**Background**

Hydraulic manifolds are often built with more valve stations than a machine needs at first. An unused station leaves four ports open. Machine builders and service fitters need a blanking cover plate to close it until a valve is added. The manifolds are aluminium, with parallel circuits.

**Goals**

- Close ports P, T, A and B and keep them apart, with no leakage, at the manifold's rating of 207 bar in any or all ports.
- Make it impossible to seat the plate turned end for end.
- Come off and go back on with ordinary hand tools.
- Use only standard mounting hardware that a customer can replace locally.
- Weigh no more than 100 g without hardware, as fitters carry sets of them.

**Constraints**

- Interface: valve side of ISO 4401-03-02-0-05. Looking at the plate's sealing side, x runs right and y up from screw F1, in mm:
  - Screws: F1 (0, 0), F2 (40.5, -0.75), F3 (40.5, 31.75), F4 (0, 31).
  - Ports, up to 7.5 across: P (21.5, 25.9), A (12.7, 15.5), T (21.5, 5.1), B (30.2, 15.5).
  - Orientation hole in the manifold, 4 across and at least 4 deep: (33, 31.75).
- The manifold face is plain and flat. Its threads are M5, or 10-24 on inch versions, with at least 12 mm of full thread.
- The standard asks for a sealing face of Ra 0.8 and flatness of 0.01 mm per 100 mm.
- Room: 56 mm in x by 50 mm in y, centred on the screws, and 20 mm high including fasteners.
- Mineral oil at -20 to 80 °C, indoors. Pressure stays on through the working day and falls at shutdown.
- About 4,000 a year, in batches. This is a cheap product, so cost matters a great deal.
- The maker is a small machine shop. It can't pay for dedicated tooling.

# The design

**Four ports that must not meet**

Nothing flows and nothing moves, so this is a pressure joint. It has two ways to fail: oil escapes outward, or it crosses from one port to another. The worst load for the screws is all four ports at 207 bar. The worst for whatever separates the ports is one at full pressure beside one at zero.

The manifold face is plain, so the seals belong to the plate. One large ring round the whole group would stop outside leaks but join the ports. A flat gasket would separate them, but if oil crept under it as far as the screws, it would press on about 40.5 x 31 mm. At 20.7 MPa that is 26 kN, more than I can safely clamp with four M5 screws in aluminium. I choose a separate O-ring round each port, with the plate pulled down metal to metal. The pressed area is then limited, and the fitter's torque doesn't set the squeeze.

The ports decide the ring. P and B are 13.56 mm apart, centre to centre. A 10.82 x 1.78 ring is 14.4 mm outside, so neighbouring seats would run into each other. A 7.65 x 1.78 ring clears a 7.5 mm port by less than 0.1 mm a side, which the play in the screw holes would use up. The size between them, 9.25 x 1.78 (AS568-012), clears the port by almost 0.9 mm a side when free.

Each ring sits in a plain round pocket of 12.7 mm. The free ring measures 12.81 mm outside, so the wall holds it in place. Pressure inside the ring pushes it outward against that wall, so a groove with an inner wall would need a smaller cutter and add no support. The pocket is 1.35 mm deep, which squeezes the ring by 0.43 mm, or 24%. If I hold the depth within 0.03 mm, rings of 1.70 to 1.86 mm section are squeezed by 19 to 29%.

The price is a thin web. Between P and B, and between T and B, only 0.86 mm of metal is left. Taken as a strip fixed at the pocket floor and free at the top, its stress is 3 x 20.7 x 1.35² / 0.86², about 153 MPa. That is harsh, because the web thickens quickly on both sides of its narrowest line. If machining leaves it 0.1 mm thin, the same sum gives about 196 MPa, still below the 240 MPa yield of 6061-T6. Pocket positions therefore matter. Both sums are static and leave out the sharp corner at the pocket floor. Pressure returns every working day, so fatigue there is still to be calculated; if it fails, the corner needs a radius.

**Clamping it without sinking the heads**

One pocket has 127 mm² of area and lifts with 2.6 kN; all four lift with 10.5 kN. The port group sits 1.2 mm off the centre of the screws towards F2 and F3, so those two carry about 2.8 kN each. An M5 screw at 6 N m gives roughly 6 / (0.2 x 0.005) = 6 kN. That is 2.2 times the lift at the worst screw.

The plate can't take that under bare heads. An 8.5 mm head on a sharp 5.56 mm hole would bear at 185 MPa. With a 0.2 mm edge break and the 7.9 mm head of a 10-24 screw, this would rise to about 280 MPa, above yield. The heads would bed in, and lost preload could let out a jet of oil. So two plain M5 washers, 10 mm across and 1 mm thick, go under every head, metric or inch. They bear at only 6,000 N / 50.6 mm², or 119 MPa. I stay at 6 N m for now, as the threads are in the manifold's aluminium. But 2.2 is nominal: friction scatter, bedding in and cold, which shrinks aluminium more than steel, all lower it. The least preload must be worked out against 2.8 kN, and the torque raised if it falls short.

The 5.56 mm holes are 7/32 in, a stock drill, and pass both M5 and 10-24 screws. I leave out counterbores, because the heads fit within the height allowed.

**Thickness, and the screw that goes with it**

Steel would shrug off the bearing stress, but this shape in steel weighs about 200 g, twice the limit. Aluminium 6061-T6 weighs 69 g: 25.6 cm³ at 2.70 g/cm³.

For bending I treat the plate as a beam across the 40.5 mm between screw pairs and ignore the help from preload. The moment on the line through P and T is 4,930 N x 21.5 mm - 2,620 N x 8.8 mm = 83 N m. Half-inch bar, skimmed to 12.2 mm, keeps 10.85 mm under the pockets. Taking that thickness across the whole width gives 95 MPa, about 40% of yield. With all the load at mid-span and the full 12.2 mm of thickness, the bow is about 0.03 mm. Bar of 3/8 in, skimmed to 9.0 mm, would reach 190 MPa and bow about 0.08 mm, opening a wider gap for the rings to extrude into. Bar of 5/8 in, skimmed to 15.4 mm, would stand 22.4 mm high with its washers and 5 mm heads, over the limit.

At 12.2 mm thick and without washers, an M5 x 20 screw would engage only 7.8 mm, which is short for an aluminium thread. An M5 x 25 would engage 12.8 mm and could bottom in 12 mm of thread. M5 x 22 would give 9.8 mm, close to two diameters, but 22 mm is a trade length, not one of the standard's. Counterboring 2 mm for an M5 x 20 would cure that at the cost of four more cuts on every plate. The two washers cure it with no cuts. They take up 2 mm, so an M5 x 25, a standard length, engages 10.8 mm and the inch 1 in screw 11.2 mm. With one washer the inch screw would reach 12.2 mm and could still bottom. The model's kit list doesn't have this yet: it names M5 x 22 or 7/8 in screws and no washers, and must be corrected.

**Only one way round**

Turned end for end, the A pocket would lie 2.4 mm off port B, and the ring would miss its track. The screw pattern is uneven, with the holes 0.75 mm out when reversed, but a fitter might start two screws before noticing. A pin shows the mistake at once. I use a slotted spring pin, 1/8 x 3/8 in, in a drilled hole of 3.175 mm, 6.35 mm deep. It stands about 3.2 mm out, short of the floor of the manifold's 4 mm deep hole. On a reversed plate it lands on solid metal and holds the faces apart. It is there for orientation and needs no close fit in the manifold.

**Bar, saw and two set-ups**

At 4,000 a year a die would not pay. A die casting could also be porous under oil pressure, and its sealing face and pockets would still need machining. Extruded flat bar is sound and nearly the right shape.

Bar 1 3/4 in wide gives 44.45 mm, and its long sides stay as extruded. Bar 1 1/2 in wide would leave almost no metal outside the F2 and F3 holes; 2 in bar is wider than the room allows. The length is 50.8 mm, which keeps 0.9 mm of plate beyond each screw head and 0.15 mm beyond each washer.

The blank is sawn with about 1 mm to spare at each end. The first set-up skims the outer face, mills the upper half of both ends and countersinks lightly where the bolt holes will emerge. The plate is then turned over. The second set-up finishes the sealing face, the rest of the ends, the pockets and all five holes, so the whole pattern comes from one zero. The two cuts on each end may leave a faint line, which does no harm because nothing locates there. All edges are broken by 0.1 to 0.2 mm. The plates are washed, not tumbled, since a scratch across a pocket floor is a leak path.

**Fitting**

Rings, pin, screws and washers are bought. The rings are FKM, 75 to 90 Shore A. With the machine isolated and its pressure released, the fitter presses in the pin, oils the rings and seats them, lowers the plate, starts four socket cap screws by hand, each with its two washers, and tightens them diagonally in two stages to 6 N m, with a 4 mm hexagon bit, or 5/32 in for the inch screws. The rings are renewed whenever the plate comes off. The washers must go back on, because without them the screws could bottom before they clamp. That hazard stays open: before release, the outer face needs a mark calling for two washers per screw.

**Check against the brief**

- Ports closed and separate at 207 bar: not fully shown. The static sums hold at the thinnest web and under the washers; web fatigue and the least preload at the worst screw are open. Preload is to be checked after bedding in. Leakage is to be tested, with each port pressurised alone and all together.
- Cannot seat reversed: met, once the pin is fitted.
- Ordinary hand tools: met, a torque wrench with a hexagon bit and, at the first fitting, a light hammer for the pin.
- Standard hardware: met once the kit list is corrected, as the rings, the pin, the M5 x 25 or 1 in screws and the M5 washers are all standard sizes.
- Mass: met, 69 g against 100 g.
- Room: met, 50.8 x 44.45 mm, and 19.2 mm high over the heads, with the washers, against 56 x 50 x 20 mm.
- Interface positions and thread depth: met; the inch screw, which reaches deepest, stops 0.8 mm short of the end of the thread.
- Face finish and flatness: to be measured on the first batch, as clamping can spring the plate.
- Oil and temperature: mineral oil at 80 °C is easy for FKM; sealing at -20 °C is to be tested, being near its cold limit.
- Cost: not costed; the shop has yet to price a batch. Stock bar, stock drills and two set-ups keep it down, with no tooling of its own beyond a pair of soft jaws.

The weak spots are the thin webs and the need for washers under the heads. Both follow from a small aluminium plate on a tight port pattern.

design.py (build123d, millimetres) builds the pieces and their assembly, and ends with product, the parts list, where each made piece names the folder of its shop programs. Its other words: bodies: what moves as one, the first standing still; order: each copy with the way it comes from, and how far; part_of: the larger machine; yearly: how many are made in a year; spec: the ratings, loads, sizes and flows of such a product.

FILE: design.py
from math import radians, tan

from build123d import *


MATERIAL = "aluminium 6061-T6"
RATED_BAR = 207

INCH = 25.4
LENGTH = 2 * INCH
WIDTH = 1.75 * INCH  # the width of the flat bar: the long sides stay as extruded
THICKNESS = 12.2  # 1/2 in bar, skimmed on both faces

# Valve side of ISO 4401-03-02-0-05, looking at the pockets, measured from bolt F1
BOLTS = {"F1": (0, 0), "F2": (40.5, -0.75), "F3": (40.5, 31.75), "F4": (0, 31)}
PORTS = {"P": (21.5, 25.9), "A": (12.7, 15.5), "T": (21.5, 5.1), "B": (30.2, 15.5)}
PIN = (33, 31.75)
F1 = Vector(-BOLTS["F2"][0] / 2, -BOLTS["F4"][1] / 2)  # centres the bolts on the plate

BOLT_D = 7 / 32 * INCH  # clearance for M5 or 10-24 socket cap screws
POCKET_D = INCH / 2  # holds an AS568-012 O-ring, 9.25 x 1.78, by its outside
POCKET_DEPTH = 1.35  # squeezes the ring 24% when the plate meets the manifold
PIN_D = INCH / 8  # grips an ASME B18.8.2 spring pin, 1/8 x 3/8 in
PIN_DEPTH = INCH / 4  # the longest pin stands 3.7, clear of the floor of the manifold's 4 deep hole
DRILL_ANGLE = 118  # floor of the pin hole

BOLT_PLACES = [F1 + bolt for bolt in BOLTS.values()]
POCKET_PLACES = [F1 + port for port in PORTS.values()]
PIN_PLACE = F1 + PIN


def drill_point(d):
    """Height of the cone that a drill of diameter d leaves."""
    return d / 2 / tan(radians(DRILL_ANGLE / 2))


def make_cover_plate():
    """Blanks one valve station of a parallel manifold. Outer face on z = 0, sealing face up."""
    with BuildPart() as plate:
        with BuildSketch():
            Rectangle(LENGTH, WIDTH)
        extrude(amount=THICKNESS)  # drawn sharp; the mill breaks all edges 0.1 to 0.2

        with Locations(Plane.XY.offset(THICKNESS)):
            with Locations(*BOLT_PLACES):
                Hole(BOLT_D / 2)  # through to a plain outer face
            with Locations(*POCKET_PLACES):
                Hole(POCKET_D / 2, POCKET_DEPTH)
            with Locations(PIN_PLACE):
                Hole(PIN_D / 2, PIN_DEPTH)
                with Locations((0, 0, -PIN_DEPTH)):
                    Cone(0, PIN_D / 2, drill_point(PIN_D),
                         align=(Align.CENTER, Align.CENTER, Align.MAX), mode=Mode.SUBTRACT)
    return plate.part


if __name__ == "__main__":
    assembly = Compound(children=[
        Location((0, 0, 0), (0, 0, 90)) * make_cover_plate(),  # Cover plate-1
    ])

product = {
    "name": "D03 hydraulic blanking cover plate",
    "yearly": 4000,
    "part_of": "hydraulic manifold",
    # The bare plate: it seals only with its kit of 4 FKM O-rings, 1 spring pin and 4 socket cap screws,
    # 10-24 x 7/8 in or M5 x 22 (a trade length with the ISO 4762 head), which reach 2 d into the manifold.
    # The kit goes in when the plate is bolted down and is not drawn
    "pieces": {"Cover plate": {"folder": "cover_plate", "material": MATERIAL, "finish": "aluminium"}},
    "bodies": {"plate": ["Cover plate-1"]},
    "order": [{"put": ["Cover plate-1"]}],
    "spec": {
        "size": [LENGTH, WIDTH, THICKNESS],
        "grams": 69,
        "mates": [["Cover plate-1", "NG6 valve"]],
        # Oil presses only in the four blind pockets, which the manifold closes; nothing flows
        "loads": [{"in": "Cover plate-1", "bar": RATED_BAR}],
    },
}
